We want a benchtop glue dispensing robot for the rental fleet: three axes, the work on a table, a glue head above it. Customers are small assembly shops that keep a unit for a few months and send it back covered in silicone, so drips mustn't get at the guides and our own people must be able to swap worn parts. Plan on 300 a year. It has to reach 380 x 380 x 100 mm, at 500 mm/s across the table and 100 mm/s up and down, with 7 kg on the table and another 5 kg hung on the head. It should come back to the same spot within 0.1 mm.

It must take 300 ml cartridges, 47 to 49.7 mm across and up to 217 long with an S15 x 3 nose, and standard Luer lock needles. Some customers run thin glue at 0.5 bar, others stiff silicone at 7 bar, and their shop air is anywhere from 4 to 7 bar. Our fixtures bolt down on M4 at 30 mm pitch. Supply is 220 V, 500 W at most. The bench bay is 750 wide, 1,000 deep and 800 high, with everything moving and all the air lines inside it. Two people carry it, so 55 kg is the limit. The head mustn't drop when the power goes, and the stop button has to stop the axes even if a relay sticks.

I need it built for $2,800 or less, parts and labour. The builder is a small machine shop that won't pay more than about $10,000 for any one tool, and two fitters with hand tools put the machines together.

The designer's answer:

**What has to move, and how hard**

The table carries 7 kg. A 380 mm square aluminium plate 10 mm thick weighs 3.9 kg, and its saddle, guide blocks and stops add 0.8 kg, so Y moves 11.7 kg. On X I allow 4.5 kg for the carriage and Z unit, 2.8 kg for the slider and loaded glue head, and the 5 kg payload: 12.3 kg. At 3 m/s² each axis needs up to 37 N plus about 7 N of friction, 44 N in all, and reaches 500 mm/s in 42 mm. Z lifts 7.8 kg. At 2 m/s² that is 92 N, or 102 N with 10 N of friction.

**Move the table or the bridge**

A bridge that travels over a fixed table saves depth. But columns, beam and X drive weigh about 11 kg, so it would move 23.3 kg and need 77 N, and both its feet must stay square. I fix the bridge and move the table. The table then sweeps 760 mm front to back, which the bay allows.

The $2,800 settles the drives. A ball screw of 10 mm lead would turn at 3,000 rpm for 500 mm/s, which means servos. A toothed belt on a 20-tooth, 3 mm pitch pulley moves 60 mm a turn, so an open-loop stepper does the job at 500 rpm. The pulley's radius is 9.55 mm. A NEMA 23 motor that gives 0.75 N m at that speed pulls 78 N against the 44 N needed. At 6,400 microsteps a turn, one step is 0.0094 mm.

All three axes share the pulley, idler, idler bracket, belt clamp and jaw, so the repair shop stocks one set; the 15 mm wide belt comes in two lengths. The motor carries the belt on its own shaft. Two strands at 50 N act 22.2 mm from the flange: 2.2 N m at rest, against 2.6 N m allowed. I would not tension them further. Short hard moves near the motor add nearly all of the 44 N and bring it to about 3.1 N m, over the limit. Before release X and Y need motors allowed that load, or a bearing outboard of the pulley; bearing life under it is to be tested. A stalled motor can pull 125 N, which can slacken one strand completely, so after a crash the machine must home again.

**Keeping the head up**

A fine screw on Z would hold by itself, but at 5 mm lead it runs at 1,200 rpm in a plain nut, which wears, and a coarse one runs back under load and needs a brake anyway. I keep the belt and use a NEMA 24 motor with a power-off brake. At 100 rpm it gives 1.4 N m, or 146 N, against 102 N. The brake's 2 N m holds 209 N against 77 N of weight. This shaft also carries part of the head, so its strands get 40 N. At the top of the stroke about two thirds of the weight adds to them: 131 N x 22.2 mm = 2.9 N m of the 3.2 allowed. Lifting at 2 m/s² there brings it briefly to about 3.3, so this motor needs the same.

**Frame**

The base must hold the bridge, the Y axis and the electrics. Its deck and three walls come to about 0.49 m². In 5 mm steel plate that is 19 kg; in 7 mm aluminium, 9.3 kg. The steel would take a machine of about 50 kg to about 60 kg, over the limit. A die for a casting this large breaks the tool limit. So the base is sand-cast A356 with 7 mm walls and 1° of draft, with 2 mm of stock on the rim, the column pads and the trough's floor for milling.

Columns, beam, Y bed, Z housing, X cover and control panel each keep one section along their length, so they are extruded in 6063 and milled only where something seats or passes through. The columns are 30 x 115 mm and 240 mm tall. Under X's 37 N they sway about 0.002 mm if their ends hold (12EI/L³, I at least 164,000 mm⁴ each), so the screw ports and the cables' way set the width. One dowel at each end of each column sets X square to Y.

The beam is 121 mm high. Its X motor lies inside: 56 mm of motor behind the web ends 3.5 mm short of the rear cover. Two rails sit 74 mm apart on its front. If all 7.8 kg hung at the nozzle, 198 mm ahead of the guide blocks, the moment would be 15.1 N m, or 102 N a block against a 4.61 kN rating. The rails are chosen for stiffness and common spares.

**Glue away from the guides**

The Y rails lie under a crowned steel cover, and the saddle's wings come out below its edges. A closed cover stands in front of the X rails, and the carriage reaches over and under it. On Z, the slider's wings pass either side of a front plate. The guide blocks have wipers, and nothing more.

The table stands 45 mm ahead of its saddle, which puts its middle under the nozzle at mid-stroke. With 70 N along the front edge, 192 mm beyond the saddle, the plate bends about 0.08 mm. It has 144 M4 threads at 30 mm pitch.

**Half a bar and seven bar**

If I pressed straight on the cartridge's plunger, 7 bar would put 14 MPa into a 1.25 mm HDPE wall, and it would creep. So the cartridge stands in an aluminium tube with pressure all round it. The tube's thinnest sealed wall is 1.3 mm, at 14 MPa, which is little for 6061-T6. The nose screws into a stainless nipple, and the shoulder seals on a flat gasket, so it doesn't matter how the nose is cut.

The valve is a 4 mm spool, pushed down 4 mm by a piston and lifted by a spring. As it rises, its tip sucks glue back. Opening takes 40 N for the spring, about 16 N of seal friction and 9 N from glue at 7 bar: 65 N. On the 20 mm bore's 314 mm² that is 2.1 bar, so the air that presses thin glue can't also open the valve. I split the shop air ahead of the regulator. The valve gets the full 4 bar, 126 N, and only the cartridge is regulated. The spool is hardened and ground 420; the other wetted metal is mostly 303, turned or milled.

**Cables, assembly, service**

A 24 V, 350 W supply, three drivers and the control board stand on the bottom plate. Y needs no moving cable. X's cables go down the left column; Z's run through a drag chain and down the right one. The two air tubes hang in a free loop behind the beam. One contact of the stop button drops the drivers' relay, the brake and the air controller; the other cuts the drivers' step inputs.

The Y axis is built and tensioned on the bench, then set on two pins in the base and held by eight M5 screws. Columns, beam and X drive follow, then the Z unit, also tensioned on the bench. Panels, the stop button in its box and the electrics come next, then the glue head, the air controller and the pendant. A slotted bracket and one screw tension each belt. A new cartridge needs only the air vented and the cap off. A hand lever lets go of the holder itself, once the valve and feed parts are off.

**Against the brief**

- Reach: met, 380 x 380 x 100 mm. The bare nozzle stops 8 mm above the table; for a longer needle the head is screwed 25 mm higher on the tool plate. The work stops are 18 mm high and must come off where the nozzle works lower than that.
- Speed and payload: pull met on the sums above, 78 N for 44 N and 146 N for 102 N; shaft load missed in hard moves, 3.1 N m for 2.6 and 3.3 for 3.2. The life of the motors' bearings is to be tested.
- 0.1 mm repeat: to be tested. Friction of 7 N lets the motor lag about 0.01 mm; belt and guides add to that.
- Bay, 750 x 1,000 x 800 mm: met by the machine itself, 641 mm wide and about 700 mm high with Z up, or 725 mm with the head raised. Depth is about 870 mm with the tubes as laid; their swing at the ends of X is to be tested.
- Mass: not shown. About 50 kg is an estimate against 55, and 1 mm more on the base's walls adds 1.3 kg; the first machine must be weighed.
- Worn parts: to be tested for time. Hand tools are enough, but for a new Y belt the table and its cover come off, and for a new X belt the whole Z unit and the X cover.
- Supply: met. The 24 V side is budgeted at 8 A, 192 W, and the supply at its full 350 W draws about 400 W of the 500 allowed.
- Cartridges, needles, fixtures: met. The bore is 50 mm, with 217.5 mm under the cap; the nipple is cut S15 x 3, the nozzle is a male Luer lock, and the table has the M4 grid.
- Air and glue pressure: met by the sums, except that the glue can't be pressed harder than the shop air, so 7 bar on silicone needs a 7 bar supply. In a shop with less, that need is missed. A unit for such a shop needs an air booster, set to 7 bar, ahead of the cartridge's regulator; its price and its place in the bay are to be worked out. Opening at 4 bar with 0.5 bar on the glue is to be tested.
- Power loss: met by the brake. A broken Z belt would still let the head fall. Before release, the head needs a second hold that acts by itself when the belt breaks and can stop all 7.8 kg in motion, which takes more than their 77 N of weight. That need is missed: what the hold grips, what trips it and where it fits in the Z unit are to be worked out.
- Stop with a stuck relay: met by the second contact, to be tested on each machine. Fully forward, the table overhangs the control panel by about 100 mm, and a stop button there would lie under it. So the button faces forward from a milled aluminium box on the base's right side, its guard 42 mm outside the table's edge. The base's wall closes the box, and the cable goes straight through it.
- Drips: to be tested. Wipers are the guides' last defence.
- Tools and fitters: sand patterns and extrusion dies should suit the limit; not costed, so each needs a quote. Hand tools do for the screws, but the shop must first press in the dowels, diamond pin, idler pins, bearings, clinch nuts and standoffs.
- $2,800 and 300 a year: not costed. Parts and fitters' hours must be priced at that volume. Open-loop steppers, belts, shared drive parts and extruded sections serve it.

The model doesn't have four changes yet: it has no second hold for the head, no air booster, no relief for the motor shafts and no guide for the air tubes.

Three risks stay open: no encoders, so a lost step goes unseen until homing, and the buyer must say if homing before each job will do; motor shafts at 85 to 91% of their allowed side load at rest, and over it in short hard moves near the motor; and air tubes in the open, where they can snag until a guide for them is worked out.

design.py (build123d, millimetres) builds the pieces and their assembly, and ends with product, the parts list, where each made piece names the folder of its shop programs. Its other words: bodies: what moves as one, the first standing still; joins: how the copies of a body hold; joints: a tree, each at 0 in the pose drawn; stops: copies that meet at the end of a range; loops: pins that close a linkage; couples: gears, screws, belts and cables; springs: their two ends; cables: drawn only; order: each copy with the way it comes from, and how far; show: about six seconds of the product at work; carries: the load of its use; yearly: how many are made in a year; spec: the ratings, loads, sizes and flows of such a product; drives: what moves each axis; tools: tool points with their payload. Part 1 of 5:

FILE: design.py
import math
from collections import defaultdict
from functools import cache

from build123d import *


# Strokes, and where the slides stand from mid-stroke
STROKE, Z_STROKE, VALVE_STROKE = 380, 100, 4
X_AT, Y_AT, Z_AT = 27, 36, 6

# Base casting; plan sizes hold at the rim, and the walls lean in from there
DRAFT, WALL, CAST_STOCK = 1, 7, 2
BREAK = 0.3  # of the cut edges that a hand meets
RIM, DECK, PAD = 23, 157, 158
BASE_HALF, BASE_NOSE, BASE_REAR = 231.4, -280.2, 306.4
BOSS_HALF, BOSS_FRONT, BOSS_REAR, BOSS_UNDER = 257.4, 172.6, 292.4, 143
SLOPE_TOP, NOSE_UNDER, CHEEK_FRONT = -218, 72, -243
LIP_FRONT, LIP_BACK, LIP_UNDER = -219.6, -217.4, 110
CHEEK_IN, CHEEK_CAST, LIP_FACE, LIP_LOW, LIP_R, CHEEK_R = 223.5, 222, -219.5, 125, 4.1, 9.2  # the control panel's opening, as milled and as cast
TROUGH_HALF, TROUGH_FRONT, TROUGH_FLOOR = 76.2, -215.8, 123
RIB_Y, RIB_T, MOTOR_OPENING = (-60, 110), 2.4, ((-32, 32), (-206.5, -96))
TROUGH_SEAT, CABLE_WAY = ((-75, 75), (-215, 340)), ((-10, 10), (249.5, 262.5))  # milled
HOLD_DOWN, HOLD_DOWN_D = [(x, y) for y in (-150, 190) for x in (-20, 20)], 6.6  # screw the casting to its fixture; the front pair goes with the motor's opening
REAR_OPENING = (183, 109)  # half width and top
PLATE_SCREWS = [(s * x, y) for s in (-1, 1) for x, y in ((226, -185), (226, -20), (226, 145), (203, 301))]
REAR_SCREWS = [(x, z) for x in (-192, 192) for z in (37, 101)]
FEET = [(s * x, y) for s in (-1, 1) for x, y in ((209, -220), (234, 232))]
PLATE_T, SHEET_T, BEND_R = 3, 1.5, 1.5

# Control panel, by (y, z)
PANEL_T, PANEL_TOP, PANEL_NOSE, PANEL_UNDER, FASCIA = 3, (-223, 149), -277, 76, -241
PANEL_PORTS = [(-228, 130.5), (-267, 92), (-233, 30)]
PANEL_HALF, PANEL_EARTH = CHEEK_IN - 0.2, (-190, -256)
SEAL_STRIP, PORT_D, PORT_SLIT = (5, 10), 3.3, 1.65  # foam on the panel's top flange; extruded screw ports, open over 60 degrees
BUTTON_AT, BUTTON_X = (-254, 118), (7, 53.5, 100)
STOP_BOX_AT, STOP_BOX_L, STOP_BOX_H, STOP_BOX_W, STOP_EAR, STOP_OUT = (-230, 80), 66, 62, 61, (42, 5), 31  # on the base's right side, where the table never covers the stop button
STOP_BOX_SCREWS, STOP_LEAD = [(x, y) for x in (22, 58) for y in (-36.5, 36.5)], (59, 4)
SOCKET_AT, ROCKER_AT = (79, 50), (150, 48)
DSUB_SCREWS, DSUB_CUT, ROCKER_CUT = 25, (20, 11), (22, 22)  # D-sub, shell size E

# Gantry
COLUMN_X, COLUMN_W, COLUMN_FRONT, COLUMN_REAR, COLUMN_WALL = 235, 30, 175, 290, 4
COLUMN_PORTS, COLUMN_DOWEL, DOWEL_PORT, CABLE_WAY_Y = (193, 238, 274), 226, 5.8, 260
BEAM_LOW, BEAM_MID, BEAM_TOP, COVER_TOP, BEAM_ROUND = 398, 457, 519, 517, 37
SIDE_T, SIDE_SCREW_Y, SIDE_SCREW_IN, COVER_PORT_Y = 5, 215, 34, 180.5
BEAM_WALL, BEAM_WINDOW = 8, ((184, 270), (-50, 41), (-32, -25))
BACK_SCREW_X, BACK_LAP, BACK_SCREW_Y, BACK_SCREW_Z = (-150, 0, 150), 228, 244, 410.5

# The three drives share one layout: x along the stroke toward the motor, z up from the web that carries it.
AXIS_L, WEB_T, SEAT, SEAT_STOCK, SLIDE_UNDER, SLIDE_T, PORT_ROOM = 500, 8, 14, 0.5, 30, 10, 4.5
RAIL_L, Z_RAIL_L, RAIL_PITCH, RAIL_W, RAIL_H = 474, 214, 40, 15, 10  # miniature rail, size 15
BLOCK_X, BLOCK_HOLES, SLIDE_L, Z_SLIDE_L, WING_L = 22, (20, 25), 86, 87, 80
X_RAILS, Y_RAILS, Z_RAILS = (-37, 37), (-48, 48), (15,)
MOTOR_SIDE, Z_MOTOR_SIDE, MOTOR_L, MOTOR_BOLTS, MOTOR_PILOT = 56.4, 60, 56, 47.14, 38.1  # NEMA 23, and NEMA 24 on Z
SHAFT_D, SHAFT_L, SHAFT_FLAT = 8, 30, 24  # the shaft runs through the belt's whole width
TOOTH_PITCH, TOOTH_DEPTH, TEETH, BELT_W, BELT_LOW, PULLEY_R, BELT_BACK = 3, 1.25, 20, 15, 6.7, 9.17, 10.4  # HTD 3M
BELT_MID = BELT_LOW + BELT_W / 2
PULLEY_X, Z_MOTOR_X, Z_IDLER_X, Z_BELT_Y, Z_CLAMP_X = 220.5, 132, -78, -19, 10.5
IDLER_SCREW_Y, BRACKET_T, ANCHOR_X, ANCHOR_SCREW_Y, BEARING_Z = 17, 4, -245, 13, (6, 18.4)
IDLER_IN, IDLER_OUT = 7, 2.25  # the idler slides in so far that the belt passes its flange, and out to take up stretch
CLAMP_BACK, CLAMP_LET_IN, CLAMP_PLAY = 19, 1.5, 0.2  # the clamp is let into its slide
CLAMP_L, CLAMP_SCREWS, JAW_SCREWS, JAW_SCREW_Z, JAW_TEETH, JAW_LAND = 30, (11.5, 14.7), (-4, 4), 25.8, 6, PULLEY_R + 0.13
BUFFER_Z, BUFFER = 34.5, (15, 12.6, 15, 4, 13)  # X and Y meet their end plates 2 past the stroke, and have 9.5 before metal meets
Z_STOP, Z_STOP_SCREWS = (20, 13, 28), (5, 15)  # Z meets its bottom cap, and this block above the rail, 1.5 past the stroke
SENSOR_Y, Z_SENSOR_Y, SENSOR_BACK, SENSOR_SCREWS = -19.5, 34.5, 18, (-9, 9)
FLAG_X, FLAG_L, FLAG_SCREWS = -28, 24, [(-6, 6.5), (6, 6.5)]

# Y axis and table
Y_MID, Y_WEB, Y_HALF, Y_CAP_T, CAP_LIP = 46, TROUGH_FLOOR + WEB_T, 78.5, 10, 2
BED_LIP, BED_TOP, CROWN_EDGE, CROWN_TOP, CROWN_HALF, CROWN_SCREW_Y = DECK - Y_WEB + 1.2, 34, 43, 49, 30, 22
BED_SCREWS = [(x, y) for x in (-210, -100, 100, 210) for y in (-64, 64)]
BED_DOWELS, Y_CAP_SCREWS = [(-175, 64), (175, 64)], [(-39, 4), (39, 4)]
SADDLE_HALF, SADDLE_TOP = 98, 54
TABLE_W, TABLE_T, GRID, GRID_COUNT = 380, 10, 30, 12
SADDLE_SCREWS = [(x, y) for x in (-30, 0, 30) for y in (-90, 90)]
STOP_L, STOP_W, STOP_H, STOP_T, STOP_FOOT = 48, 28, 18, 5, 4
STOPS = [(-153, -30, 0), (-153, -90, 0), (177, 0, 180), (177, -60, 180)]  # back of each work stop, and its turn

# Z unit
Z_MID, Z_WEB, Z_HALF, Z_WALL, Z_WALL_TOP = 487, 165, 52.5, 6, 43
Z_ENDS, Z_TOP_CAP, Z_LOW_CAP = (-110, 170), 10, 12
Z_GROOVES, Z_COVER_HALF, Z_COVER_UNDER, Z_COVER_T, Z_COVER_SCREW = (8, 17, 27, 33, 38), 40, 56, 3, 15
Z_COVER_LINES, LINE_W, LINE_DEEP = (-32, 32), 1.5, 0.4
Z_CAP_SCREWS = [(-32, -4), (32, -4), (-49.3, 22), (49.3, 22)]
ARM_Z, ARM_SCREW_X, ARM_HALF = (391, 524), (-12, 12), 20  # where the carriage holds the housing
WING_TOP, WING_Y, WING_SCREWS = 60, 47, (-20, 20)
HOOD_Z, HOOD_REAR, HOOD_R, HOOD_SCREW_Z = (548, 667), 260, 32, (569, 651)
HOOD_LEDGE = (4, 8.1)  # on the top cap, under the motor cover's front edge
TOOL_W, TOOL_T, TOOL_ENDS, TOOL_GRID = 106, 8, (-140, 103), (32, -117, 25)

# Drag chain 15 x 30: pitch, outside sizes, first pin, and the heading of each link
LINK_P, LINK_H, LINK_W, LINK_BEND, CHAIN_Y, CHAIN_START = 34, 24, 42, 60, 219, (136, BEAM_TOP + 12.5)
LAID_LINKS, CHAIN_BEND = 8, [170, 122, 72, 15]
CHAIN_OUT, CHAIN_SCREWS, CHAIN_WINDOW = (184, 221), [(162, 206), (162, 220)], (28, 17)
LANE_PITCH, LANE_D, CLIP_AT = 9, (2.5, 6, 4), (194, 468)  # home switch, motor, brake; their clip in the beam

# Dispensing head, by y and z of the robot
TOOL_FACE, HOLDER_Y, VALVE_Y = Z_WEB - WING_TOP - TOOL_T, 58, 1
HEAD_HALF, HEAD_T, FOOT_Z, CLAMP_Z, CLAMP_T, HEAD_EDGE_SCREW, CLAMP_SCREW_X, STRAP_EAR = 40, 8, 345, 423, 10, 15, 34, 20
TUBE_D, TUBE_BORE, TUBE_Z, CAP_D, CAP_Z, PLUG_Z, VENT_X, VENT_TOGGLE = 55, 50, (343, 553.5), 60, (539, 574), 341, 18, 18
TUBE_PITCH, TUBE_NECK, NECK_L, CAP_THREAD, CAP_GROOVE, CAP_TOP = 1.5, 53, 6, 7.5, (55.4, 11, 13), 6.5  # the cap's O-ring runs on the tube's neck
PLUG_H, PLUG_THREAD, PLUG_SEAL, TUBE_THREAD = 9, 52, (52.4, 2.5), 8  # the plug's O-ring lies in the tube's mouth
NIPPLE_SEAL, SHOULDER_GASKET, GASKET_SEAT = (22.2, 1.15), (15, 25, 2), (25.4, 1.7)  # seats in the plug
TABLE_AHEAD = Y_MID - VALVE_Y  # of its saddle, so that the nozzle stands over its middle at mid-stroke
TABLE_SCREWS = [(y, x + TABLE_AHEAD) for x, y in SADDLE_SCREWS]
VALVE_Z, VALVE_W, VALVE_D, VALVE_CORNERS, VALVE_SCREW_X = 285, 32, 30, (24, 22), 12
FLUID_H, BODY_H, VALVE_CAP_H, INLET_H, AIR_PORTS = 42, 76, 7, 19, (46, 70)
ELBOW_W, ELBOW_H, ELBOW_INLET, ELBOW_THREAD, SHANK_L, STUD_L, RING_T, OUTLET_RING_T = 24, 24, 11, 9, 6.5, 8, 1, 1.5
SPIGOT_D, SPIGOT_L, SPIGOT_SEAL, FEED_GAP, NIPPLE_THREAD = 9, 8, -4.5, 0.5, 20
PILOT_D, PILOT_H, PILOT_PLAY, SPOOL_WAY = 14, 2, 0.03, 4.3  # the valve body's pilot in the fluid block, which alone guides the spool
CYLINDER_D, CYLINDER_L, PISTON_HUB, PISTON_T = 20, 40, 16, 8
SPOOL_D, SPOOL_TIP, WAIST, WAIST_D, SEAL_POCKET, SEAL_LIP = 4, 7, (5.9, 17), 2.4, (6.5, 2), (8.3, 8.9)
SPRING_D, SPRING_WIRE, SPRING_FREE, SPRING_COILS = 14, 1.4, 28, 5
CAP_SEAL, PORT_RELIEF, SPOOL_THREAD = (23.4, 1.2), (20.6, 10), 8
GLAND_D, GLAND_L, STROKE_TIP, STROKE_SEAL, LEAD_IN = 4.6, 10, 12, 4.8, 30  # seals slide over cones of so many degrees
WINDOW_BACK, STROKE_THREAD, OUTLET_L, PORT_THREAD, NOZZLE_THREAD = 4, 25, 9, 7.5, 6.6
G14_D, G14_PITCH = 13.16, 1.337  # G 1/4

# Air controller: its front's lower middle, its sizes, and the fittings on its front by (x, z)
CONTROLLER_AT, CONTROLLER_W, CONTROLLER_D, CONTROLLER_H, CONTROLLER_R = (-300, 180, 179), 80, 180, 210, 6
LAMP_AT, SWITCHES_AT, TIMER_AT, AIR_OUT_AT, REGULATOR_AT, GAUGE_AT = (0, 195), [(5, 170), (5, 153)], (-19, 131), (20, 131), (0, 102), (0, 44)
SWITCH_CUT = (27, 11.5)
REAR_AIR, REAR_SOCKET_AT = [(-15, 60), (-15, 160)], (10, 115)
CASE_SCREWS, SOLENOIDS_AT, SOLENOID_HOLES, TIMER_BOARD_AT = [(29, 30), (29, 150)], [(110, 90), (122, 45)], 30, (100, 160)
CRADLE_T, CRADLE_H, CRADLE_SCREWS = 2, 40, [(200, 235), (275, 235)]
PENDANT_AT, HOLDER_SCREWS = (262, 219, 437), [(205, 415), (233, 415)]

# Electrics on the bottom plate and the rear panel
SUPPLY_AT, SUPPLY_HOLES, FILTER_AT = (-135, -45), (50, 150), (-150, 160)
MAINS_LANE = (-203, -178)  # the mains wires run along the left wall and the front, in clips at (x, y, turn)
MAINS_CLIPS = [(MAINS_LANE[0], 95, 180), (MAINS_LANE[0], -100, 180), (-70, MAINS_LANE[1], -90), (115, MAINS_LANE[1], -90)]
EARTHS_AT, BASE_EARTH, REAR_EARTH = [(-195, 235), (-130, 245), (-140, -215)], (-40, 165), (125, 38)
DRIVERS_AT, DRIVER_EARS, SMALL_EARS = [(165, -90), (165, 35), (165, 160)], 112, 60
BOARD_AT, BOARD_SIZE, BOARD_HOLES, BOARD_T, STANDOFF_L = (0, -30), (110, 170), [(x, y) for x in (-50, 50) for y in (-80, 0, 80)], 1.6, 10
BOARD_PLUGS = {"power": (-38, 77), "Y power": (12, 77), "X power": (24, 77), "Z power": (36, 77), "fan": (-48, 28), "brake": (48, 42), "dispenser": (48, 27),
               "Y drive": (48, -50), "X drive": (48, -20), "Z drive": (48, 12), "Y home": (-48, 12), "X home": (-48, -14), "Z home": (-48, -30), "I/O": (-48, -52),
               "buttons": (-15, -78), "pendant": (10, -78), "stop": (32, -78)}
TIMER_SIZE, TIMER_HOLES = (70, 56), (60, 46)
TIMER_PLUGS, PLUG_PITCH = {"supply": (-29, 0), "solenoids": (-7, -22), "time": (14, -22), "panel": (0, 22)}, 2.5  # JST XH
INLET_AT, IO_AT, TRIGGER_AT, FAN_AT, FAN_HOLES = (150, 69), (-55, 47), (60, 47), (-125, 69), 50  # as seen from behind

# Bought units: their sizes, and where leads and tubes end on them
FOOT = (40, 29, RIM - PLATE_T, 8, 23)
RAIL_SINK, MOTOR_FLANGE, SENSOR_BASE, GUARD_T, FAN_T, EAR_T, SMALL_H, SOLENOID_T = 4.5, 5, 4, 2, 25, 2, 36, 18
MOTOR_SOCKET, MOTOR_SOCKET_Z, BRAKE_LEAD = (5, 17, 9), -47.6, (24.5, 0, -68)
LINK_INSIDE, LINK_PIN, CARTRIDGE, CARTRIDGE_NOSE = 31.6, 5, (49.5, 215), (15, 15, 3)  # the nose is threaded S15 x 3
TAG_T, TOOTHED_T, INLET_SCREWS = 0.8, 0.5, 40
BUTTON_TABS, STOP_TABS, INLET_TABS = [(0, -4), (0, 4)], [(x, y) for x in (-4.5, 4.5) for y in (-4, 4)], [(-7, 3), (7, 3), (0, 8)]
ROCKER_RIM, SWITCH_RIM = (26, 26), (29, 14)
SUPPLY_TERMINALS = {name: (9.5 * (k - 4), 99, 19.5) for k, name in enumerate(("L", "N", "PE", "-1", "-2", "-3", "+1", "+2", "+3"))}
DRIVER_TERMINALS = {name: (-31, y, 20) for name, y in (("signals", -30), ("-", 2), ("+", 10), ("motor", 30))}
TUBE, ELBOW_MOUTH, BULKHEAD_ENDS, COUPLING_H, REGULATOR_BACK = 4, (17, 0, 9), 13, 55, -45
REGULATOR_PORTS = {"in": (-9, -9), "out": (-9, 9), "gauge": (9, -9)}
CONNECTOR_HEX, BRANCH_NECK, BRANCH_L, BRANCH_PITCH, AIR_BORE = 8, 8, 32, 10, 2.5  # the air inlet's connector and the Y on it
PENDANT_HEAD, PENDANT_GRIP, PENDANT_SCREEN, PENDANT_T, PENDANT_TAIL = (83, 78), (66, 113), (62, 42), 32, 37

# P-clips in the beam and the base
CLIP_D = 10  # diameter of the cable, pipe or hose that it holds
CLIP_W = 12  # width of the steel band
CLIP_T = 0.8  # thickness of the band
CLIP_LINER = 1.5  # thickness of the rubber under the band
CLIP_BEND = 1.5  # inner radius of the upper leg's bend
CLIP_HOLE = 5.3  # screw hole
CLIP_HX = 13.0  # from the bundle's axis to the screw
CLIP_END = 19.0  # from the bundle's axis to the legs' end
CLIP_RUN = 5.34  # straight rubber on the lower leg
CLIP_ARC = 285  # how far the rubber goes round the loop
CLIP_WIDE = 14.4  # width over the rubber
CLIP_AXIS, CLIP_LEGS = CLIP_D / 2 + CLIP_LINER + CLIP_T, 2 * CLIP_T + 0.2

# Screws, ISO coarse
PITCH = {3: 0.5, 4: 0.7, 5: 0.8, 6: 1, 8: 1.25}
CLEAR = {3: 3.4, 4: 4.5, 5: 5.5, 8: 9}
COUNTERBORE = {3: 6.2, 4: 7.6, 5: 9.5}
HEAD_D, KEY, SMALL_KEY = {3: 5.5, 4: 7, 5: 8.5, 8: 13}, {3: 2.5, 4: 3, 5: 4, 8: 6}, {3: 2, 4: 2.5, 5: 3}
CLINCH_HOLE, DOWEL_D, DOWEL_L, DIAMOND_D, DIAMOND_LAND = 4.2, 6, 16, 5.97, 1.2
DOWEL_TIGHT, DOWEL_FREE, PIN_SEAT, PIN_JOURNAL = DOWEL_D - 0.03, DOWEL_D + 0.02, DOWEL_D + 0.03, 4.99

UP, DOWN, RIGHT, LEFT, REAR, FRONT = (0, 0, 1), (0, 0, -1), (1, 0, 0), (-1, 0, 0), (0, 1, 0), (0, -1, 0)
CUT, BELOW, ABOVE = Mode.SUBTRACT, (Align.CENTER, Align.CENTER, Align.MAX), (Align.CENTER, Align.CENTER, Align.MIN)
LEAN, RAMP = math.tan(math.radians(DRAFT)), 0.5 / math.tan(math.radians(LEAD_IN))  # a lead-in's length for each mm of diameter
SIDE_X = COLUMN_X + COLUMN_W / 2
X_WEB = COLUMN_FRONT + 6 + SLIDE_T + SLIDE_UNDER
SLIDE_TOP = SLIDE_UNDER + SLIDE_T
SLOPE_OUT = (0, -math.sqrt(0.5), math.sqrt(0.5))
REAR_OUT = (0, math.cos(math.radians(DRAFT)), math.sin(math.radians(DRAFT)))

BODY_Z, ELBOW_Z, FOOT_MID = VALVE_Z + FLUID_H, VALVE_Z + INLET_H - ELBOW_INLET, FOOT_Z + CLAMP_T / 2
CYLINDER_FLOOR = BODY_Z + BODY_H - CYLINDER_L
FEED_L = HOLDER_Y - ELBOW_W / 2 - VALVE_Y - VALVE_D / 2
REAR_WALL = Plane((0, BASE_REAR + (RIM - CAST_STOCK) * LEAN, 0), LEFT, REAR_OUT).location
SIDE_OUT = (math.cos(math.radians(DRAFT)), 0, math.sin(math.radians(DRAFT)))
STOP_BOX = Plane((BASE_HALF + (RIM - CAST_STOCK) * LEAN, 0, 0), REAR, SIDE_OUT).location * Pos(*STOP_BOX_AT)
STOP_BUTTON = STOP_BOX * Plane((0, 0, STOP_OUT), UP, LEFT).location


# Features that the pieces are built from


def span(size, middle=0):
    return middle - size / 2, middle + size / 2


def grid(dx, dy, at=(0, 0)):
    return [(x, y) for x in span(dx, at[0]) for y in span(dy, at[1])]


def level(points, z):
    return [(x, y, z) for x, y in points]


def seat(point, way=UP):
    """The place of a screw or hole at point, whose head or mouth looks along way."""
    return Plane(origin=point, z_dir=way).location


def block(x, y, z, r=0, mode=Mode.ADD, along=Axis.Z):
    """A block between three pairs of coordinates, its edges along one axis rounded to r."""
    solid = Solid.make_box(*(abs(b - a) for a, b in (x, y, z)), Plane((min(x), min(y), min(z))))
    add(solid.fillet(r, solid.edges().filter_by(along)) if r else solid, mode=mode)


def rounds(*steps, at=(0, 0, 0), way=UP, mode=Mode.ADD):
    """Coaxial cylinders (diameter, from, to)."""
    for d, low, high in steps:
        with Locations(seat(at, way) * Pos(0, 0, low)):
            Cylinder(d / 2, high - low, align=ABOVE, mode=mode)


def hexagon(across, low, high, mode=Mode.ADD):
    with BuildSketch(Plane.XY.offset(low)) as flats:
        RegularPolygon(across / 2, 6, major_radius=False)
    extrude(flats.sketch, high - low, mode=mode)


def turned(*points, mode=Mode.ADD):
    """A half section of (diameter, z) or (diameter, z, radius), turned about z."""
    revolve(Plane.XZ * outline(*[(d / 2, *rest) for d, *rest in points]), Axis.Z, mode=mode)


def holes(points, way, *steps):
    """Holes of (diameter, depth) steps, whose mouths look along way."""
    with Locations(*[seat(p, way) for p in points]):
        for d, depth in steps:
            Cylinder(d / 2, depth, align=BELOW, mode=CUT)


def tapped(points, way, d, depth, through=False):
    holes(points, way, (d, depth), *([] if through else [(d - PITCH[d], depth + 3 * PITCH[d])]))


def counterbored(points, way, d, depth, sink):
    holes(points, way, (CLEAR[d], depth), (COUNTERBORE[d], sink))


def countersunk(points, way, d, depth):
    holes(points, way, (CLEAR[d], depth))
    with Locations(*[seat(p, way) for p in points]):
        Cone(d / 2, 1.12 * d, 0.62 * d, align=BELOW, mode=CUT)


def outline(*points):
    """A face through corners (x, y) or (x, y, radius)."""
    with BuildSketch() as sketch:
        add(Face(Wire.make_polygon([p[:2] for p in points])))
        for x, y, r in (p for p in points if len(p) == 3):
            fillet(sketch.vertices().sort_by_distance((x, y, 0))[0], r)
    face = sketch.face()
    return face if face.normal_at().Z > 0 else -face


def both_sides(*points):
    """The corners of a right half, followed by their mirror images."""
    return [*points, *((-p[0], *p[1:]) for p in points[::-1])]


def folded(t, *points):
    """The section of a sheet whose outside follows the points, turning left at each (x, y, inner radius)."""
    line = [Vector(p[:2]) for p in points]
    normals = [Vector(0, 0, 1).cross((b - a).normalized()) for a, b in zip(line, line[1:])]
    inner = [p + (m + n) * t / (1 + m.dot(n)) for p, m, n in zip(line, normals[:1] + normals, normals + normals[-1:])]
    return outline(*[(*p[:2], *(r + t for r in p[2:])) for p in points], *[(q.X, q.Y, *p[2:]) for q, p in zip(inner, points)][::-1])


def prism(face, axis, ends, mode=Mode.ADD):
    """Extrudes a face between two ends of an axis; the face lies in (y, z), (x, z) or (x, y)."""
    plane, way = {"x": (Plane.YZ.offset(ends[0]), RIGHT), "y": (Plane.XZ.offset(-ends[0]), REAR), "z": (Plane.XY.offset(ends[0]), UP)}[axis]
    extrude(plane * face, ends[1] - ends[0], dir=way, mode=mode)


def drafted(x, y, low, high, r, edge=0):
    """A cast block or room that narrows upward from its plan at the rim, with its top edge rounded."""
    corners = [(a, b, r) for a, b in ((min(x), y[0]), (max(x), y[0]), (max(x), y[1]), (min(x), y[1]))]
    solid = Solid.extrude_taper(Pos(0, 0, low) * outline(*corners), (0, 0, high - low), DRAFT)
    return solid.fillet(edge, solid.edges().group_by(Axis.Z)[-1]) if edge else solid


def inward(z):
    """How far the base's walls have leaned in at height z."""
    return (z - RIM + CAST_STOCK) * LEAN


def rail_holes(length, rails):
    count = int((length - 12) // RAIL_PITCH) + 1
    return [((k - (count - 1) / 2) * RAIL_PITCH, y) for y in rails for k in range(count)]


def block_holes(rails):
    return [p for y in rails for x in (-BLOCK_X, BLOCK_X) for p in grid(*BLOCK_HOLES, (x, y))]


class Drive:
    """Where the parts of one belt drive lie on its web."""

    def __init__(self, name, web, at, rails, rail_l, stroke, motor, idler, belt_y=0, side=1, clamp_x=0, sensor_y=SENSOR_Y, lead_out=-22, buffer_y=0):
        self.name, self.web, self.at, self.rails, self.rail_l, self.stroke, self.side = name, web.location, at, rails, rail_l, stroke, side
        self.slide, self.along, self.up, self.across = self.web * Pos(at, 0, 0), tuple(web.x_dir), tuple(web.z_dir), tuple(web.y_dir)
        self.motor, self.idler, self.sensor = (motor, belt_y), (idler, belt_y), (stroke / 2 - SENSOR_BACK, sensor_y)
        self.lead_hole, self.flag, self.buffer_y = (self.sensor[0] + lead_out, sensor_y), (FLAG_X, sensor_y), buffer_y
        self.pocket = span(CLAMP_L + CLAMP_PLAY, clamp_x), sorted(belt_y + side * y for y in (BELT_BACK - 2.5, CLAMP_BACK + 2.5))
        self.clamp = Pos(clamp_x, belt_y, 0) * Rot(0, 0, 90 - 90 * side)
        self.rail_screws, self.block_screws, self.motor_screws = rail_holes(rail_l, rails), block_holes(rails), grid(MOTOR_BOLTS, MOTOR_BOLTS, self.motor)
        self.idler_screws = [(idler, belt_y + y) for y in (-IDLER_SCREW_Y, IDLER_SCREW_Y)]
        self.sensor_screws = [(self.sensor[0] + x, sensor_y) for x in SENSOR_SCREWS]
        self.clamp_screws = [(clamp_x + s * CLAMP_SCREWS[0], belt_y + side * CLAMP_SCREWS[1]) for s in (-1, 1)]
        self.flag_screws = [(FLAG_X + x, sensor_y + y) for x, y in FLAG_SCREWS]

    def point(self, x, y, z):
        return tuple((self.web * Pos(x, y, z)).position)


Y_DRIVE = Drive("Y", Plane((0, Y_MID, Y_WEB), FRONT, UP), -Y_AT, Y_RAILS, RAIL_L, STROKE, PULLEY_X, -PULLEY_X)
X_DRIVE = Drive("X", Plane((0, X_WEB, BEAM_MID), LEFT, FRONT), -X_AT, X_RAILS, RAIL_L, STROKE, PULLEY_X, -PULLEY_X)
Z_DRIVE = Drive("Z", Plane((X_AT, Z_WEB, Z_MID), UP, FRONT), Z_AT, Z_RAILS, Z_RAIL_L, Z_STROKE, Z_MOTOR_X, Z_IDLER_X, Z_BELT_Y, -1, Z_CLAMP_X, Z_SENSOR_Y, 52, Z_RAILS[0])
Z_STOP_AT = (-Z_ENDS[0], Z_RAILS[0], SEAT)
ANCHOR_SCREWS = [(ANCHOR_X, -ANCHOR_SCREW_Y), (ANCHOR_X, ANCHOR_SCREW_Y)]


def drive_seats(drive, thin_seat=False):
    """The holes in a bed for rails, motor, idler and home switch."""
    tapped(level(drive.rail_screws, SEAT), UP, 3, 8, through=thin_seat)
    holes([(*drive.motor, 0)], UP, (MOTOR_PILOT + 0.1, WEB_T))
    tapped(level(drive.motor_screws, 0), UP, 5, WEB_T, through=True)
    tapped(level(drive.idler_screws + ANCHOR_SCREWS * (drive is not Z_DRIVE), 0), UP, 4, WEB_T, through=True)
    tapped(level(drive.sensor_screws, 0), UP, 3, WEB_T, through=True)
    holes([(*drive.lead_hole, 0)], UP, (7, WEB_T))
    block((drive.idler[0] - 6.5 - IDLER_OUT, drive.idler[0] + 6.5 + IDLER_IN), span(10, drive.idler[1]), (-WEB_T, 0), 3.5, CUT)  # guides the idler bracket's tongue


def slide_seats(drive, length=SLIDE_L):
    """The holes in a slide for guide blocks, belt clamp, flag and buffers."""
    counterbored(level(drive.block_screws + drive.clamp_screws, SLIDE_TOP), UP, 3, SLIDE_T, 5.5)
    tapped(level(drive.flag_screws, SLIDE_UNDER), DOWN, 3, 6)
    block(*drive.pocket, (SLIDE_UNDER, SLIDE_UNDER + CLAMP_LET_IN), 2.2, CUT)
    for s in (-1, 1):
        tapped([(s * length / 2, drive.buffer_y, BUFFER_Z)], (s, 0, 0), 4, BUFFER[4] + 1)


# Base


@cache
def base_core():
    """The rooms between the ribs, open from below, at the front and at the rear."""
    low, inner, back = RIM - CAST_STOCK, BASE_HALF - WALL, BASE_REAR - WALL
    with BuildPart() as rooms:
        add(drafted(span(2 * inner), (LIP_BACK, back), low, TROUGH_FLOOR - WALL, 7, 3))
        for s in (-1, 1):
            for ends in zip((LIP_BACK, *(y + RIB_T / 2 for y in RIB_Y)), (*(y - RIB_T / 2 for y in RIB_Y), back)):
                add(drafted((s * (TROUGH_HALF + WALL - 2), s * inner), ends, low, DECK - WALL, 7, 3))
            add(drafted((s * (inner - 30), s * (BOSS_HALF - WALL)), (BOSS_FRONT + WALL, BOSS_REAR - WALL), low, BOSS_UNDER - 1, 6, 3))
        add(drafted(span(2 * CHEEK_CAST), (BASE_NOSE - 20, LIP_FRONT), low, DECK + 5, 3))
        add(drafted(span(2 * CHEEK_CAST), (BASE_NOSE - 20, LIP_BACK + 20), low, LIP_UNDER, 3))
        add(drafted(span(2 * REAR_OPENING[0]), (back - 30, BASE_REAR + 20), low, REAR_OPENING[1], 7, 3))
        with Locations(*level(PLATE_SCREWS, low)):  # ribs for the bottom plate's screws
            Cone(6, 6 + inward(DECK), DECK - low, align=ABOVE, mode=CUT)
    return rooms.part


@cache
def base_block():
    """The outside as it leaves the sand, with stock on the rim, the column pads and the trough's floor."""
    low, inner, back = RIM - CAST_STOCK, BASE_HALF - WALL, BASE_REAR - WALL
    with BuildPart() as trough:  # takes the Y bed
        mouth = outline(*[(x, y, 5) for x, y in both_sides((TROUGH_HALF, TROUGH_FRONT), (TROUGH_HALF, BASE_REAR + 20))])
        add(Solid.extrude_taper(-(Pos(0, 0, PAD) * mouth), (0, 0, TROUGH_FLOOR + CAST_STOCK - PAD), DRAFT))
        fillet(trough.edges().group_by(Axis.Z)[0], 2)
    with BuildPart() as casting:
        add(drafted(span(2 * BASE_HALF), (BASE_NOSE, BASE_REAR), low, DECK, 7))
        slope = outline((SLOPE_TOP + 20, DECK), (SLOPE_TOP, DECK, 10), (SLOPE_TOP - 70, DECK - 70), (SLOPE_TOP - 70, DECK + 5), (SLOPE_TOP + 20, DECK + 5))
        prism(slope, "x", span(3 * BASE_HALF), CUT)
        fillet([e for e in casting.edges() if e.bounding_box().min.Z > NOSE_UNDER and (abs(e.center().X) > inner - 1 or e.center().Y > back)], 3.5)
        for s in (-1, 1):
            add(drafted((s * (inner - 8), s * BOSS_HALF), (BOSS_FRONT, BOSS_REAR), low, PAD + CAST_STOCK, 4))
        roots = [(e, e.bounding_box()) for e in casting.edges() if inner - 10 < abs(e.center().X) < BASE_HALF]
        fillet([e for e, bounds in roots if BOSS_FRONT < bounds.min.Y and bounds.max.Y < BOSS_REAR and RIM < bounds.max.Z < PAD], 2)
        add(trough.part, mode=CUT)
    return casting.part


def cheek_screws():
    return [((s * (BASE_HALF - inward(z) - 0.15), y, z), (s, 0, 0)) for s in (-1, 1) for y, z in PANEL_PORTS]


def column_bolts(z, ports=COLUMN_PORTS):
    return [(s * COLUMN_X, y, z) for s in (-1, 1) for y in ports]


def make_base():
    with BuildPart() as base:
        add(base_block())
        add(base_core(), mode=CUT)
        block(span(600), (-400, 400), (0, RIM), mode=CUT)
        block(span(600), (-400, CHEEK_FRONT), (0, NOSE_UNDER), mode=CUT)
        corner = BASE_HALF - inward(NOSE_UNDER) - BREAK
        for s in (-1, 1):  # the cheeks' outer corners are broken
            prism(outline((s * corner, CHEEK_FRONT), (s * (corner + WALL), CHEEK_FRONT), (s * (corner + WALL), CHEEK_FRONT + WALL)), "z", (0, NOSE_UNDER), CUT)
        block(span(600), (-400, 400), (PAD, PAD + 5), mode=CUT)
        block(*TROUGH_SEAT, (TROUGH_FLOOR, TROUGH_FLOOR + 10), 8.5, CUT)
        block(*MOTOR_OPENING, (TROUGH_FLOOR - WALL - 3, TROUGH_FLOOR), 8.5, CUT)
        block(span(2 * CHEEK_IN), (-400, LIP_FACE), (LIP_LOW, PAD), LIP_R, CUT)  # seats the control panel and its seal
        block(span(2 * CHEEK_IN), (-400, LIP_FACE), (0, LIP_LOW), CHEEK_R, CUT)
        tapped([Y_DRIVE.point(x, y, -WEB_T) for x, y in BED_SCREWS], UP, 5, WALL, through=True)
        holes([Y_DRIVE.point(x, y, -WEB_T) for x, y in BED_DOWELS], UP, (DOWEL_TIGHT, WALL))
        holes(column_bolts(PAD, [COLUMN_DOWEL]), UP, (DOWEL_TIGHT, PAD - BOSS_UNDER + 1))
        holes(level(HOLD_DOWN, TROUGH_FLOOR), UP, (HOLD_DOWN_D, WALL))
        tapped([(*BASE_EARTH, TROUGH_FLOOR)], UP, 4, WALL, through=True)
        holes(column_bolts(BOSS_UNDER - 4), DOWN, (CLEAR[8], 20), (15, 5))
        for s in (-1, 1):
            block([s * COLUMN_X + x for x in CABLE_WAY[0]], CABLE_WAY[1], (BOSS_UNDER - 3, PAD), 4.5, CUT)
        tapped(level(PLATE_SCREWS, RIM), DOWN, 4, 10)
        tapped([(REAR_WALL * Pos(x, z)).position for x, z in REAR_SCREWS], REAR_OUT, 4, WALL + 0.1, through=True)
        tapped([(STOP_BOX * Pos(x, y)).position for x, y in STOP_BOX_SCREWS], SIDE_OUT, 4, WALL + 0.1, through=True)
        holes([(STOP_BOX * Pos(*STOP_LEAD)).position], SIDE_OUT, (8, WALL + 2))  # for the stop button's cable
        for point, way in cheek_screws():
            countersunk([point], way, 4, WALL + 2)
            holes([Vector(point) + Vector(way)], way, (8.96, 1))
    return base.part


def panel_section():
    (top_y, top_z), t, crease = PANEL_TOP, PANEL_T, PANEL_TOP[1] + PANEL_NOSE - PANEL_TOP[0]
    with BuildSketch() as section:
        add(outline(PANEL_TOP, (PANEL_NOSE, crease, 5), (PANEL_NOSE, PANEL_UNDER, 2), (FASCIA, PANEL_UNDER, 0.5), (FASCIA, RIM + 1), (FASCIA + t, RIM + 1), (FASCIA + t, PANEL_UNDER + t, 2),
                    (PANEL_NOSE + t, PANEL_UNDER + t, 0.5), (PANEL_NOSE + t, crease - t * math.tan(math.pi / 8), 2), (top_y - t, top_z - t * (1 + math.sqrt(2)), 1),
                    (top_y - t, top_z - SEAL_STRIP[1]), (top_y, top_z - SEAL_STRIP[1])))
        for port, heading in zip(PANEL_PORTS, (135, 135, 180)):  # screw ports on short stems
            with Locations(Location(port, heading)):
                Circle(4.2)
                Rectangle(7.5, t, align=(Align.MIN, Align.CENTER))
                Circle(PORT_D / 2, mode=CUT)
                Rectangle(5, PORT_SLIT, align=(Align.MAX, Align.CENTER), mode=CUT)
    return section.face()


def make_control_panel():
    with BuildPart() as panel:
        prism(panel_section(), "x", span(2 * PANEL_HALF))
        for s in (-1, 1):
            tapped([(s * PANEL_HALF, y, z) for y, z in PANEL_PORTS], (s, 0, 0), 4, 13, through=True)
        holes([(*PANEL_EARTH, PANEL_UNDER)], DOWN, (CLEAR[4], PANEL_T))
        holes([(x, *BUTTON_AT) for x in BUTTON_X], SLOPE_OUT, (19.2, PANEL_T + 0.1))
        for (x, z), (w, h) in ((SOCKET_AT, DSUB_CUT), (ROCKER_AT, ROCKER_CUT)):
            block(span(w, x), (FASCIA, FASCIA + PANEL_T), span(h, z), 1.6, CUT, Axis.Y)
        tapped([(x, FASCIA, SOCKET_AT[1]) for x in span(DSUB_SCREWS, SOCKET_AT[0])], FRONT, 3, PANEL_T, through=True)
    return panel.part


def make_panel_seal():
    """Stuck to the control panel's top flange, and squeezed by 30 % against the base's lip."""
    (t, h), (y, z) = SEAL_STRIP, PANEL_TOP
    with BuildPart() as seal:
        prism(outline(*both_sides((PANEL_HALF, y), (PANEL_HALF, y + t, LIP_R))), "z", (z - h, z))
    return seal.part


def make_stop_button_box():
    """Open toward the base, whose wall closes it. x runs to the rear, y up, and z out from the wall."""
    t, (half, ear) = PANEL_T, STOP_EAR
    with BuildPart() as box:
        block((0, STOP_BOX_L), span(2 * half), (0, ear), 3)
        block((0, STOP_BOX_L), span(STOP_BOX_H), (0, STOP_BOX_W), 3)
        block((t, STOP_BOX_L - t), span(STOP_BOX_H - 2 * t), (0, STOP_BOX_W - t), 6, CUT)
        holes([(0, 0, STOP_OUT)], LEFT, (22.3, t + 0.1))
        holes(level(STOP_BOX_SCREWS, ear), UP, (CLEAR[4], ear))
    return box.part


DRIVER_SCREWS = [(x, y) for x, middle in DRIVERS_AT for y in span(DRIVER_EARS, middle)]
FILTER_SCREWS = [(x, FILTER_AT[1]) for x in span(SMALL_EARS, FILTER_AT[0])]
CLIP_SCREWS = [tuple((Pos(x, y) * Rot(0, 0, turn) * Pos(CLIP_HX, 0)).position)[:2] for x, y, turn in MAINS_CLIPS]
BOARD_SCREWS, SUPPLY_SCREWS = [(BOARD_AT[0] + x, BOARD_AT[1] + y) for x, y in BOARD_HOLES], grid(*SUPPLY_HOLES, SUPPLY_AT)


def make_bottom_plate():
    side, boss = BASE_HALF - 1, BOSS_HALF - 1.5
    with BuildPart() as plate:
        prism(outline(*both_sides((side, FASCIA + 1, 3), (side, BOSS_FRONT + 1.5, 2), (boss, BOSS_FRONT + 1.5, 3), (boss, BOSS_REAR - 1.5, 3), (side, BOSS_REAR - 1.5, 2), (side, BASE_REAR - 0.5, 6))), "z", (-PLATE_T, 0))
        holes(level(PLATE_SCREWS + SUPPLY_SCREWS + EARTHS_AT, 0), UP, (CLEAR[4], PLATE_T))
        holes(level(BOARD_SCREWS, 0), UP, (CLINCH_HOLE, PLATE_T))
        tapped(level(DRIVER_SCREWS + FILTER_SCREWS, 0), UP, 3, PLATE_T, through=True)
        tapped(level(CLIP_SCREWS, 0), UP, 5, PLATE_T, through=True)
        holes(level(FEET, 0), UP, (FOOT[3] + 0.5, PLATE_T))
        with BuildSketch(), Locations((85, -110)), GridLocations(1, 10, 1, 12):  # air inlets
            SlotOverall(40, 4)
        extrude(amount=-PLATE_T, mode=CUT)
    return plate.part


def make_rear_panel():
    with BuildPart() as panel:
        with BuildSketch():
            with Locations((0, 69)):
                RectangleRounded(400, 88, 4)
            with Locations(INLET_AT):
                RectangleRounded(27.5, 32, 2, mode=CUT)  # IEC C14 with fuse drawer
            with Locations(IO_AT):
                RectangleRounded(*DSUB_CUT, 1.6, mode=CUT)
            for k in range(-3, 4):  # the fan's outlet
                with Locations((FAN_AT[0], FAN_AT[1] + 7 * k)):
                    SlotOverall(round(2 * math.sqrt(28 ** 2 - (7 * k) ** 2)), 4, mode=CUT)
        extrude(amount=SHEET_T)
        holes(level(REAR_SCREWS + grid(FAN_HOLES, FAN_HOLES, FAN_AT) + [REAR_EARTH], SHEET_T), UP, (CLEAR[4], SHEET_T))
        holes([(*TRIGGER_AT, SHEET_T)], UP, (16.2, SHEET_T))
        for (middle, y), pitch, d in ((INLET_AT, INLET_SCREWS, CLINCH_HOLE), (IO_AT, DSUB_SCREWS, 3.2)):
            holes([(x, y, SHEET_T) for x in span(pitch, middle)], UP, (d, SHEET_T))
    return panel.part


# Gantry


def column_section():
    """Seen from above, for the right column; x from its middle."""
    half, t = COLUMN_W / 2, COLUMN_WALL
    with BuildSketch() as voids:
        add(outline((-half + 8.4, COLUMN_FRONT + t), (half - t, COLUMN_FRONT + t), (half - t, COLUMN_REAR - t), (-half + t, COLUMN_REAR - t), (-half + t, COLUMN_FRONT + 12)))
        with Locations(*[(0, y) for y in COLUMN_PORTS]):
            Circle(7.5, mode=CUT)
            Rectangle(COLUMN_W, 6, mode=CUT)
        with Locations((0, COLUMN_DOWEL)):
            Circle(6.5, mode=CUT)
        fillet(voids.vertices(), 1)
    with BuildSketch() as section:
        add(outline((-half + 6, COLUMN_FRONT, 2), (half, COLUMN_FRONT, 0.5), (half, COLUMN_REAR, 0.5), (-half, COLUMN_REAR, 2), (-half, COLUMN_FRONT + 11, 2)))
        add(voids.sketch, mode=CUT)
        with Locations(*[(0, y) for y in COLUMN_PORTS]):
            Circle(3.4, mode=CUT)
        with Locations((0, COLUMN_DOWEL)):  # one straight port takes the dowels of base and beam
            Circle(DOWEL_PORT / 2, mode=CUT)
    return Pos(0, -COLUMN_FRONT) * section.face()


@cache
def make_column():
    half = (BEAM_LOW - PAD) / 2
    with BuildPart() as column:
        prism(column_section(), "z", (-half, half))
        for s in (-1, 1):
            tapped([(0, y - COLUMN_FRONT, s * half) for y in COLUMN_PORTS], (0, 0, s), 8, 21, through=True)
            holes([(0, COLUMN_DOWEL - COLUMN_FRONT, s * half)], (0, 0, s), (DOWEL_FREE, 11))
            tapped([(COLUMN_W / 2, SIDE_SCREW_Y - COLUMN_FRONT, s * (half - SIDE_SCREW_IN))], RIGHT, 4, COLUMN_WALL, through=True)
    return column.part


COVER_SCREWS = [(COVER_PORT_Y, BEAM_MID + z) for z in X_RAILS]
SIDE_SCREWS = [(SIDE_SCREW_Y, PAD + SIDE_SCREW_IN), (SIDE_SCREW_Y, BEAM_LOW - SIDE_SCREW_IN)]


def side_cover(s, bracket_screws):
    with BuildPart() as cover:
        prism(outline((COLUMN_FRONT, PAD + 0.3), (COLUMN_REAR, PAD + 0.3), (COLUMN_REAR, BEAM_TOP, BEAM_ROUND), (COLUMN_FRONT, BEAM_TOP, 2)), "x", sorted((0, s * SIDE_T)))
        countersunk([(s * SIDE_T, *p) for p in COVER_SCREWS + SIDE_SCREWS], (s, 0, 0), 4, SIDE_T)
        tapped([(s * SIDE_T, *p) for p in bracket_screws], (s, 0, 0), 4, SIDE_T, through=True)
    return cover.part


def make_left_side_cover():
    return side_cover(-1, CRADLE_SCREWS)


def make_right_side_cover():
    return side_cover(1, HOLDER_SCREWS)


def rail_bed(drive, stock):
    """Corners of a rail seat's channel side: a shoulder that the rail is pushed against."""
    edge = drive.rails[-1] - RAIL_W / 2 + stock
    return [(edge - 2.5 - stock, SEAT + 1.5), (edge, SEAT + 1.5), (edge, SEAT + stock)]


def beam_section(stock=0):
    """In the drive's y (down) and z (forward); stock is left on the rail seats."""
    low, top, rear, lap = BEAM_MID - BEAM_LOW, BEAM_MID - BEAM_TOP, X_WEB - COLUMN_REAR + SHEET_T, X_WEB - BACK_LAP
    box, lip, bed = X_WEB - COLUMN_REAR + BEAM_ROUND, SLIDE_UNDER - 3, [(27, 0, 0.5), *rail_bed(X_DRIVE, stock)]
    with BuildSketch() as section:
        add(outline((low, lip), (low - 4, lip), (low - 4, SEAT + stock), *bed[::-1], *[(-p[0], *p[1:]) for p in bed], (top + 6, SEAT + stock), (top + 6, lip), (top, lip),
                    (top, lap), (top + SHEET_T, lap), (top + SHEET_T, box), (low - 8, box, 2), (low - 8, rear + 5, 1), (low - 17, rear + 5), (low - 17, rear), (low, rear)))
        add(outline((low - 8, 6, 2), (35, 6, 2), (35, -WEB_T, 2), (-35, -WEB_T, 2), (-35, 6, 2), (top + 8, 6, 2), (top + 8, box + 6, 2), (low - 8, box + 6, 2)), mode=CUT)
    return section.face()


def on_beam(x, y, z):
    """A point of the robot in the beam's own coordinates."""
    return -x, BEAM_MID - z, X_WEB - y

def make_beam():
    low = BEAM_MID - BEAM_LOW
    with BuildPart() as beam:
        prism(beam_section(), "x", span(AXIS_L))
        drive_seats(X_DRIVE, thin_seat=True)
        for s in (-1, 1):  # windows for the motor and the cables, and the cables' way into the columns
            block([s * x for x in BEAM_WINDOW[0]], *BEAM_WINDOW[1:], 6.5, CUT)
            block(span(20, s * COLUMN_X), (low - BEAM_WALL - 2, low), span(12, X_WEB - CABLE_WAY_Y), 4.5, CUT, Axis.Y)
        holes([on_beam(*p) for p in column_bolts(BEAM_LOW, COLUMN_PORTS[1:])], REAR, (CLEAR[8], 8))
        holes([on_beam(*p) for p in column_bolts(BEAM_LOW, [COLUMN_DOWEL])], REAR, (DOWEL_TIGHT, BEAM_WALL))
        holes([on_beam(*p) for p in column_bolts(BEAM_TOP, COLUMN_PORTS[1:2])], FRONT, (14, 8))  # for the bolt and its key
        block(span(28, -CHAIN_OUT[0]), (BEAM_MID - BEAM_TOP, BEAM_MID - BEAM_TOP + BEAM_WALL + 2), span(11, X_WEB - CHAIN_OUT[1]), 4.5, CUT, Axis.Y)
        tapped([on_beam(x, y, BEAM_TOP) for x, y in CHAIN_SCREWS[1:]], FRONT, 3, 8, through=True)
        tapped([on_beam(x, y, BEAM_TOP) for x, y in CHAIN_SCREWS[:1]], FRONT, 3, 8)
        tapped([on_beam(CLIP_AT[0] + CLIP_HX, X_WEB, CLIP_AT[1])], UP, 5, WEB_T, through=True)
        tapped([on_beam(x, BACK_SCREW_Y, BEAM_TOP - SHEET_T) for x in BACK_SCREW_X], FRONT, 3, 6.5, through=True)
        tapped([on_beam(x, COLUMN_REAR - SHEET_T, BACK_SCREW_Z) for x in BACK_SCREW_X], DOWN, 3, 5, through=True)
    return beam.part


def x_cover_section():
    """In y and z from the middle of the beam's face."""
    with BuildSketch() as section:
        low, top = BEAM_LOW - BEAM_MID, COVER_TOP - BEAM_MID
        add(outline((0, low, 1), (4.5, low), (4.5, low + 3), (3, low + 3), (3, top - 3), (4.5, top - 3), (4.5, top), (0, top, 1)))
        with Locations(*[(y - COLUMN_FRONT, z - BEAM_MID) for y, z in COVER_SCREWS]):  # screw ports
            Circle(4)
            Circle(PORT_D / 2, mode=CUT)
            Rectangle(5, PORT_SLIT, align=(Align.MIN, Align.CENTER), mode=CUT)
    return section.face()


def make_x_cover():
    with BuildPart() as cover:
        prism(x_cover_section(), "x", span(AXIS_L))
        for s in (-1, 1):
            tapped([(s * AXIS_L / 2, y - COLUMN_FRONT, z - BEAM_MID) for y, z in COVER_SCREWS], (s, 0, 0), 4, 13, through=True)
    return cover.part


def make_beam_cover():
    """The origin is the beam's rear top edge."""
    with BuildPart() as cover:
        prism(folded(SHEET_T, (0, BEAM_LOW - BEAM_TOP), (0, 0, BEAM_ROUND - SHEET_T), (BACK_LAP + 0.5 - COLUMN_REAR, 0)), "x", span(AXIS_L - 1))
        holes([(x, BACK_SCREW_Y - COLUMN_REAR, 0) for x in BACK_SCREW_X], UP, (CLEAR[3], SHEET_T))
        holes([(x, 0, BACK_SCREW_Z - BEAM_TOP) for x in BACK_SCREW_X], REAR, (CLEAR[3], SHEET_T))
    return cover.part


def make_x_carriage():
    """Reaches over and under the X cover to the Z housing."""
    (low, top), face = (BEAM_MID - z for z in ARM_Z), X_WEB - Z_WEB - WEB_T
    with BuildPart() as carriage:
        half, neck = SLIDE_L / 2, ARM_HALF  # the lower arm passes between the columns
        prism(outline(*both_sides((half, top - 6, 3), (half, low - 12, 1), (neck, low - 12, 5.5), (neck, low + 6, 3))), "z", (SLIDE_UNDER, face))
        block(span(SLIDE_L + 2), (top + 6, low - 6), (SLIDE_TOP, face), mode=CUT)
        for y in X_RAILS:  # room for the cover's screw ports
            block(span(SLIDE_L + 2), span(10.5, y), (SLIDE_TOP - PORT_ROOM, face), mode=CUT)
        slide_seats(X_DRIVE)
        counterbored([(x, y, SLIDE_UNDER) for x in ARM_SCREW_X for y in (low, top)], DOWN, 5, face - SLIDE_UNDER, 5.5)
        holes([(0, y, face) for y in (low, top)], UP, (DOWEL_TIGHT, face - SLIDE_UNDER))
    return carriage.part


# Parts of the three drives


@cache
def make_idler_bracket():
    with BuildPart() as bracket:
        block((-18, 12), span(44), (0, BRACKET_T), 3)
        block((-18, -13), span(14), (BRACKET_T, 19))
        block(span(12), span(9.8), (-7, 0), 3.5)
        for y in (-IDLER_SCREW_Y, IDLER_SCREW_Y):
            block((-IDLER_IN - CLEAR[4] / 2, IDLER_OUT + CLEAR[4] / 2), span(CLEAR[4], y), (0, BRACKET_T), 2.2, CUT)
        holes([(0, 0, BRACKET_T)], UP, (DOWEL_D, BRACKET_T + 7))
        tapped([(-18, 0, BELT_MID)], LEFT, 4, 5, through=True)
    return bracket.part


@cache
def make_idler_pin(stock=0):
    """0.03 tight in the bracket; the bearings slide on. Stock is left on both for grinding."""
    groove, tight, journal = BEARING_Z[1] + 5.1, PIN_SEAT + 2 * stock, PIN_JOURNAL + 2 * stock
    with BuildPart() as pin:
        turned((0, -6), (5.4, -6), (tight, (tight - 5.4) * RAMP - 6), (tight, BRACKET_T), (6.8, BRACKET_T), (6.8, BEARING_Z[0]), (journal, BEARING_Z[0]),
               (journal, groove), (4, groove), (4, groove + 0.8), (journal, groove + 0.8), (journal, groove + 1.7 - stock), (4.2, groove + 2.1), (0, groove + 2.1))
    return pin.part


@cache
def make_tension_anchor():
    with BuildPart() as anchor:
        block(span(9), span(36), (0, 20), 1)
        holes([(0, y, 20) for _, y in ANCHOR_SCREWS], UP, (CLEAR[4], 20))
        counterbored([(-4.5, 0, BELT_MID)], LEFT, 4, 9, 4.5)
    return anchor.part


@cache
def make_belt_clamp():
    top = SLIDE_UNDER + CLAMP_LET_IN
    with BuildPart() as clamp:
        block(span(CLAMP_L), (BELT_BACK, CLAMP_BACK), (5, top))
        chamfer(clamp.edges().filter_by(Axis.Y).group_by(Axis.Z)[-1], 0.5)
        tapped([(s * CLAMP_SCREWS[0], CLAMP_SCREWS[1], top) for s in (-1, 1)], UP, 3, 10)
        tapped([(x, CLAMP_BACK, JAW_SCREW_Z) for x in JAW_SCREWS], REAR, 3, CLAMP_BACK - BELT_BACK, through=True)
    return clamp.part


@cache
def make_belt_jaw():
    """Screwed to the clamp on the bench; the two are pressed down over the belt, 0.1 tight, and take six of its teeth without play."""
    length = span(JAW_TEETH * TOOTH_PITCH)
    with BuildPart() as jaw:
        block(length, (4, JAW_LAND), (5, SLIDE_UNDER - 0.5))
        block(length, (4, BELT_BACK), (23.2, SLIDE_UNDER - 0.5))
        for k in range(JAW_TEETH):
            block(span(1.7, length[0] + (k + 0.5) * TOOTH_PITCH), (JAW_LAND - TOOTH_DEPTH, JAW_LAND), (0, 23), 0.8, CUT, Axis.Y)
        holes([(x, BELT_BACK, JAW_SCREW_Z) for x in JAW_SCREWS], REAR, (CLEAR[3], BELT_BACK - 4))
    return jaw.part


@cache
def make_home_flag():
    with BuildPart() as flag:
        prism(folded(1, (10.5, SLIDE_UNDER), (-0.5, SLIDE_UNDER, 1), (-0.5, 10)), "x", span(FLAG_L))
        holes(level(FLAG_SCREWS, SLIDE_UNDER), UP, (CLEAR[3], 1))
    return flag.part


# Y axis


def y_bed_section(stock=0):
    bed = rail_bed(Y_DRIVE, stock)
    step = BED_LIP
    return outline(*both_sides((74, -WEB_T, 0.5), (74, step, 0.5), (Y_HALF, step), (Y_HALF, step + 3), (Y_HALF - 1, step + 3), (Y_HALF - 1, step + 5), (Y_HALF, step + 5), (Y_HALF, BED_TOP),
                               (70, BED_TOP), (70, 0, 0.5), (58, 0, 0.5), (58, SEAT + stock), bed[2], bed[1], (34, SEAT + 1.5), (34, 0, 2)))


def make_y_bed():
    with BuildPart() as bed:
        prism(y_bed_section(), "x", span(AXIS_L))
        drive_seats(Y_DRIVE)
        holes(level(BED_SCREWS, 0), UP, (CLEAR[5], WEB_T))
        holes(level(BED_DOWELS, 0), UP, (DOWEL_FREE, WEB_T))
        for s in (-1, 1):
            tapped([(s * AXIS_L / 2, *p) for p in Y_CAP_SCREWS], (s, 0, 0), 4, 12)
    return bed.part


CROWN = math.atan2(CROWN_TOP - CROWN_EDGE, Y_HALF - CROWN_HALF)


@cache
def make_y_end_cap():
    """The origin lies on the face that meets the bed; x points away from it."""
    step, drop = BED_LIP, SHEET_T / math.cos(CROWN) + 0.05
    with BuildPart() as cap:
        prism(outline(*both_sides((68, 0.5 - WEB_T, 2), (68, step, 3.5), (Y_HALF, step), (Y_HALF, CROWN_EDGE, 1), (CROWN_HALF, CROWN_TOP))), "x", (0, Y_CAP_T))
        ledge = [(Y_HALF + 1, CROWN_EDGE - drop - math.tan(CROWN)), (Y_HALF + 1, 60), (-Y_HALF - 1, 60), (-Y_HALF - 1, CROWN_EDGE - drop - math.tan(CROWN)), (-CROWN_HALF + 0.5, CROWN_TOP - SHEET_T), (CROWN_HALF - 0.5, CROWN_TOP - SHEET_T)]
        prism(outline(*ledge), "x", (0, Y_CAP_T - CAP_LIP), CUT)  # the cover lies behind a lip
        countersunk([(Y_CAP_T, *p) for p in Y_CAP_SCREWS], RIGHT, 4, Y_CAP_T)
        holes([(Y_CAP_T, 0, BELT_MID)], RIGHT, (CLEAR[5], Y_CAP_T))  # at the rear, a key reaches the belt's tension screw through it
        tapped([(4, y, CROWN_TOP - SHEET_T) for y in span(2 * CROWN_SCREW_Y)], UP, 3, 7)
    return cap.part


def make_y_cover():
    with BuildPart() as cover:
        prism(folded(SHEET_T, (Y_HALF, CROWN_EDGE), (CROWN_HALF, CROWN_TOP, BEND_R), (-CROWN_HALF, CROWN_TOP, BEND_R), (-Y_HALF, CROWN_EDGE)), "x", span(AXIS_L + 2 * Y_CAP_T - 4.6))
        holes(level(grid(AXIS_L + 8, 2 * CROWN_SCREW_Y), CROWN_TOP), UP, (CLEAR[3], SHEET_T))
    return cover.part


def make_saddle():
    """Its wings leave through the gaps under the Y cover."""
    with BuildPart() as saddle:
        prism(outline(*both_sides((68, SLIDE_UNDER), (68, BED_TOP + 1), (SADDLE_HALF, BED_TOP + 1), (SADDLE_HALF, SADDLE_TOP), (Y_HALF + 2.5, SADDLE_TOP), (Y_HALF + 2.5, SLIDE_TOP))), "x", span(SLIDE_L))
        slide_seats(Y_DRIVE)
        tapped(level(SADDLE_SCREWS, SADDLE_TOP), UP, 5, 10)
    return saddle.part


def make_table():
    with BuildPart() as table:
        block(span(TABLE_W), span(TABLE_W), (0, TABLE_T), 3)
        with Locations((0, 0, TABLE_T)), GridLocations(GRID, GRID, GRID_COUNT, GRID_COUNT):
            Cylinder(2, TABLE_T, align=BELOW, mode=CUT)  # tapped M4
        counterbored(level(TABLE_SCREWS, TABLE_T), UP, 5, TABLE_T, 5.5)
    return table.part


@cache
def make_work_stop():
    with BuildPart() as stop:
        prism(outline(*both_sides((STOP_L / 2, 0), (STOP_L / 2, STOP_H, 3))), "x", (0, STOP_T))
        block((STOP_T, STOP_W), span(STOP_L), (0, STOP_FOOT))
        for y in span(GRID):
            block((STOP_T + 3, STOP_W - 3), span(CLEAR[4], y), (0, STOP_FOOT), 2.2, CUT)
    return stop.part
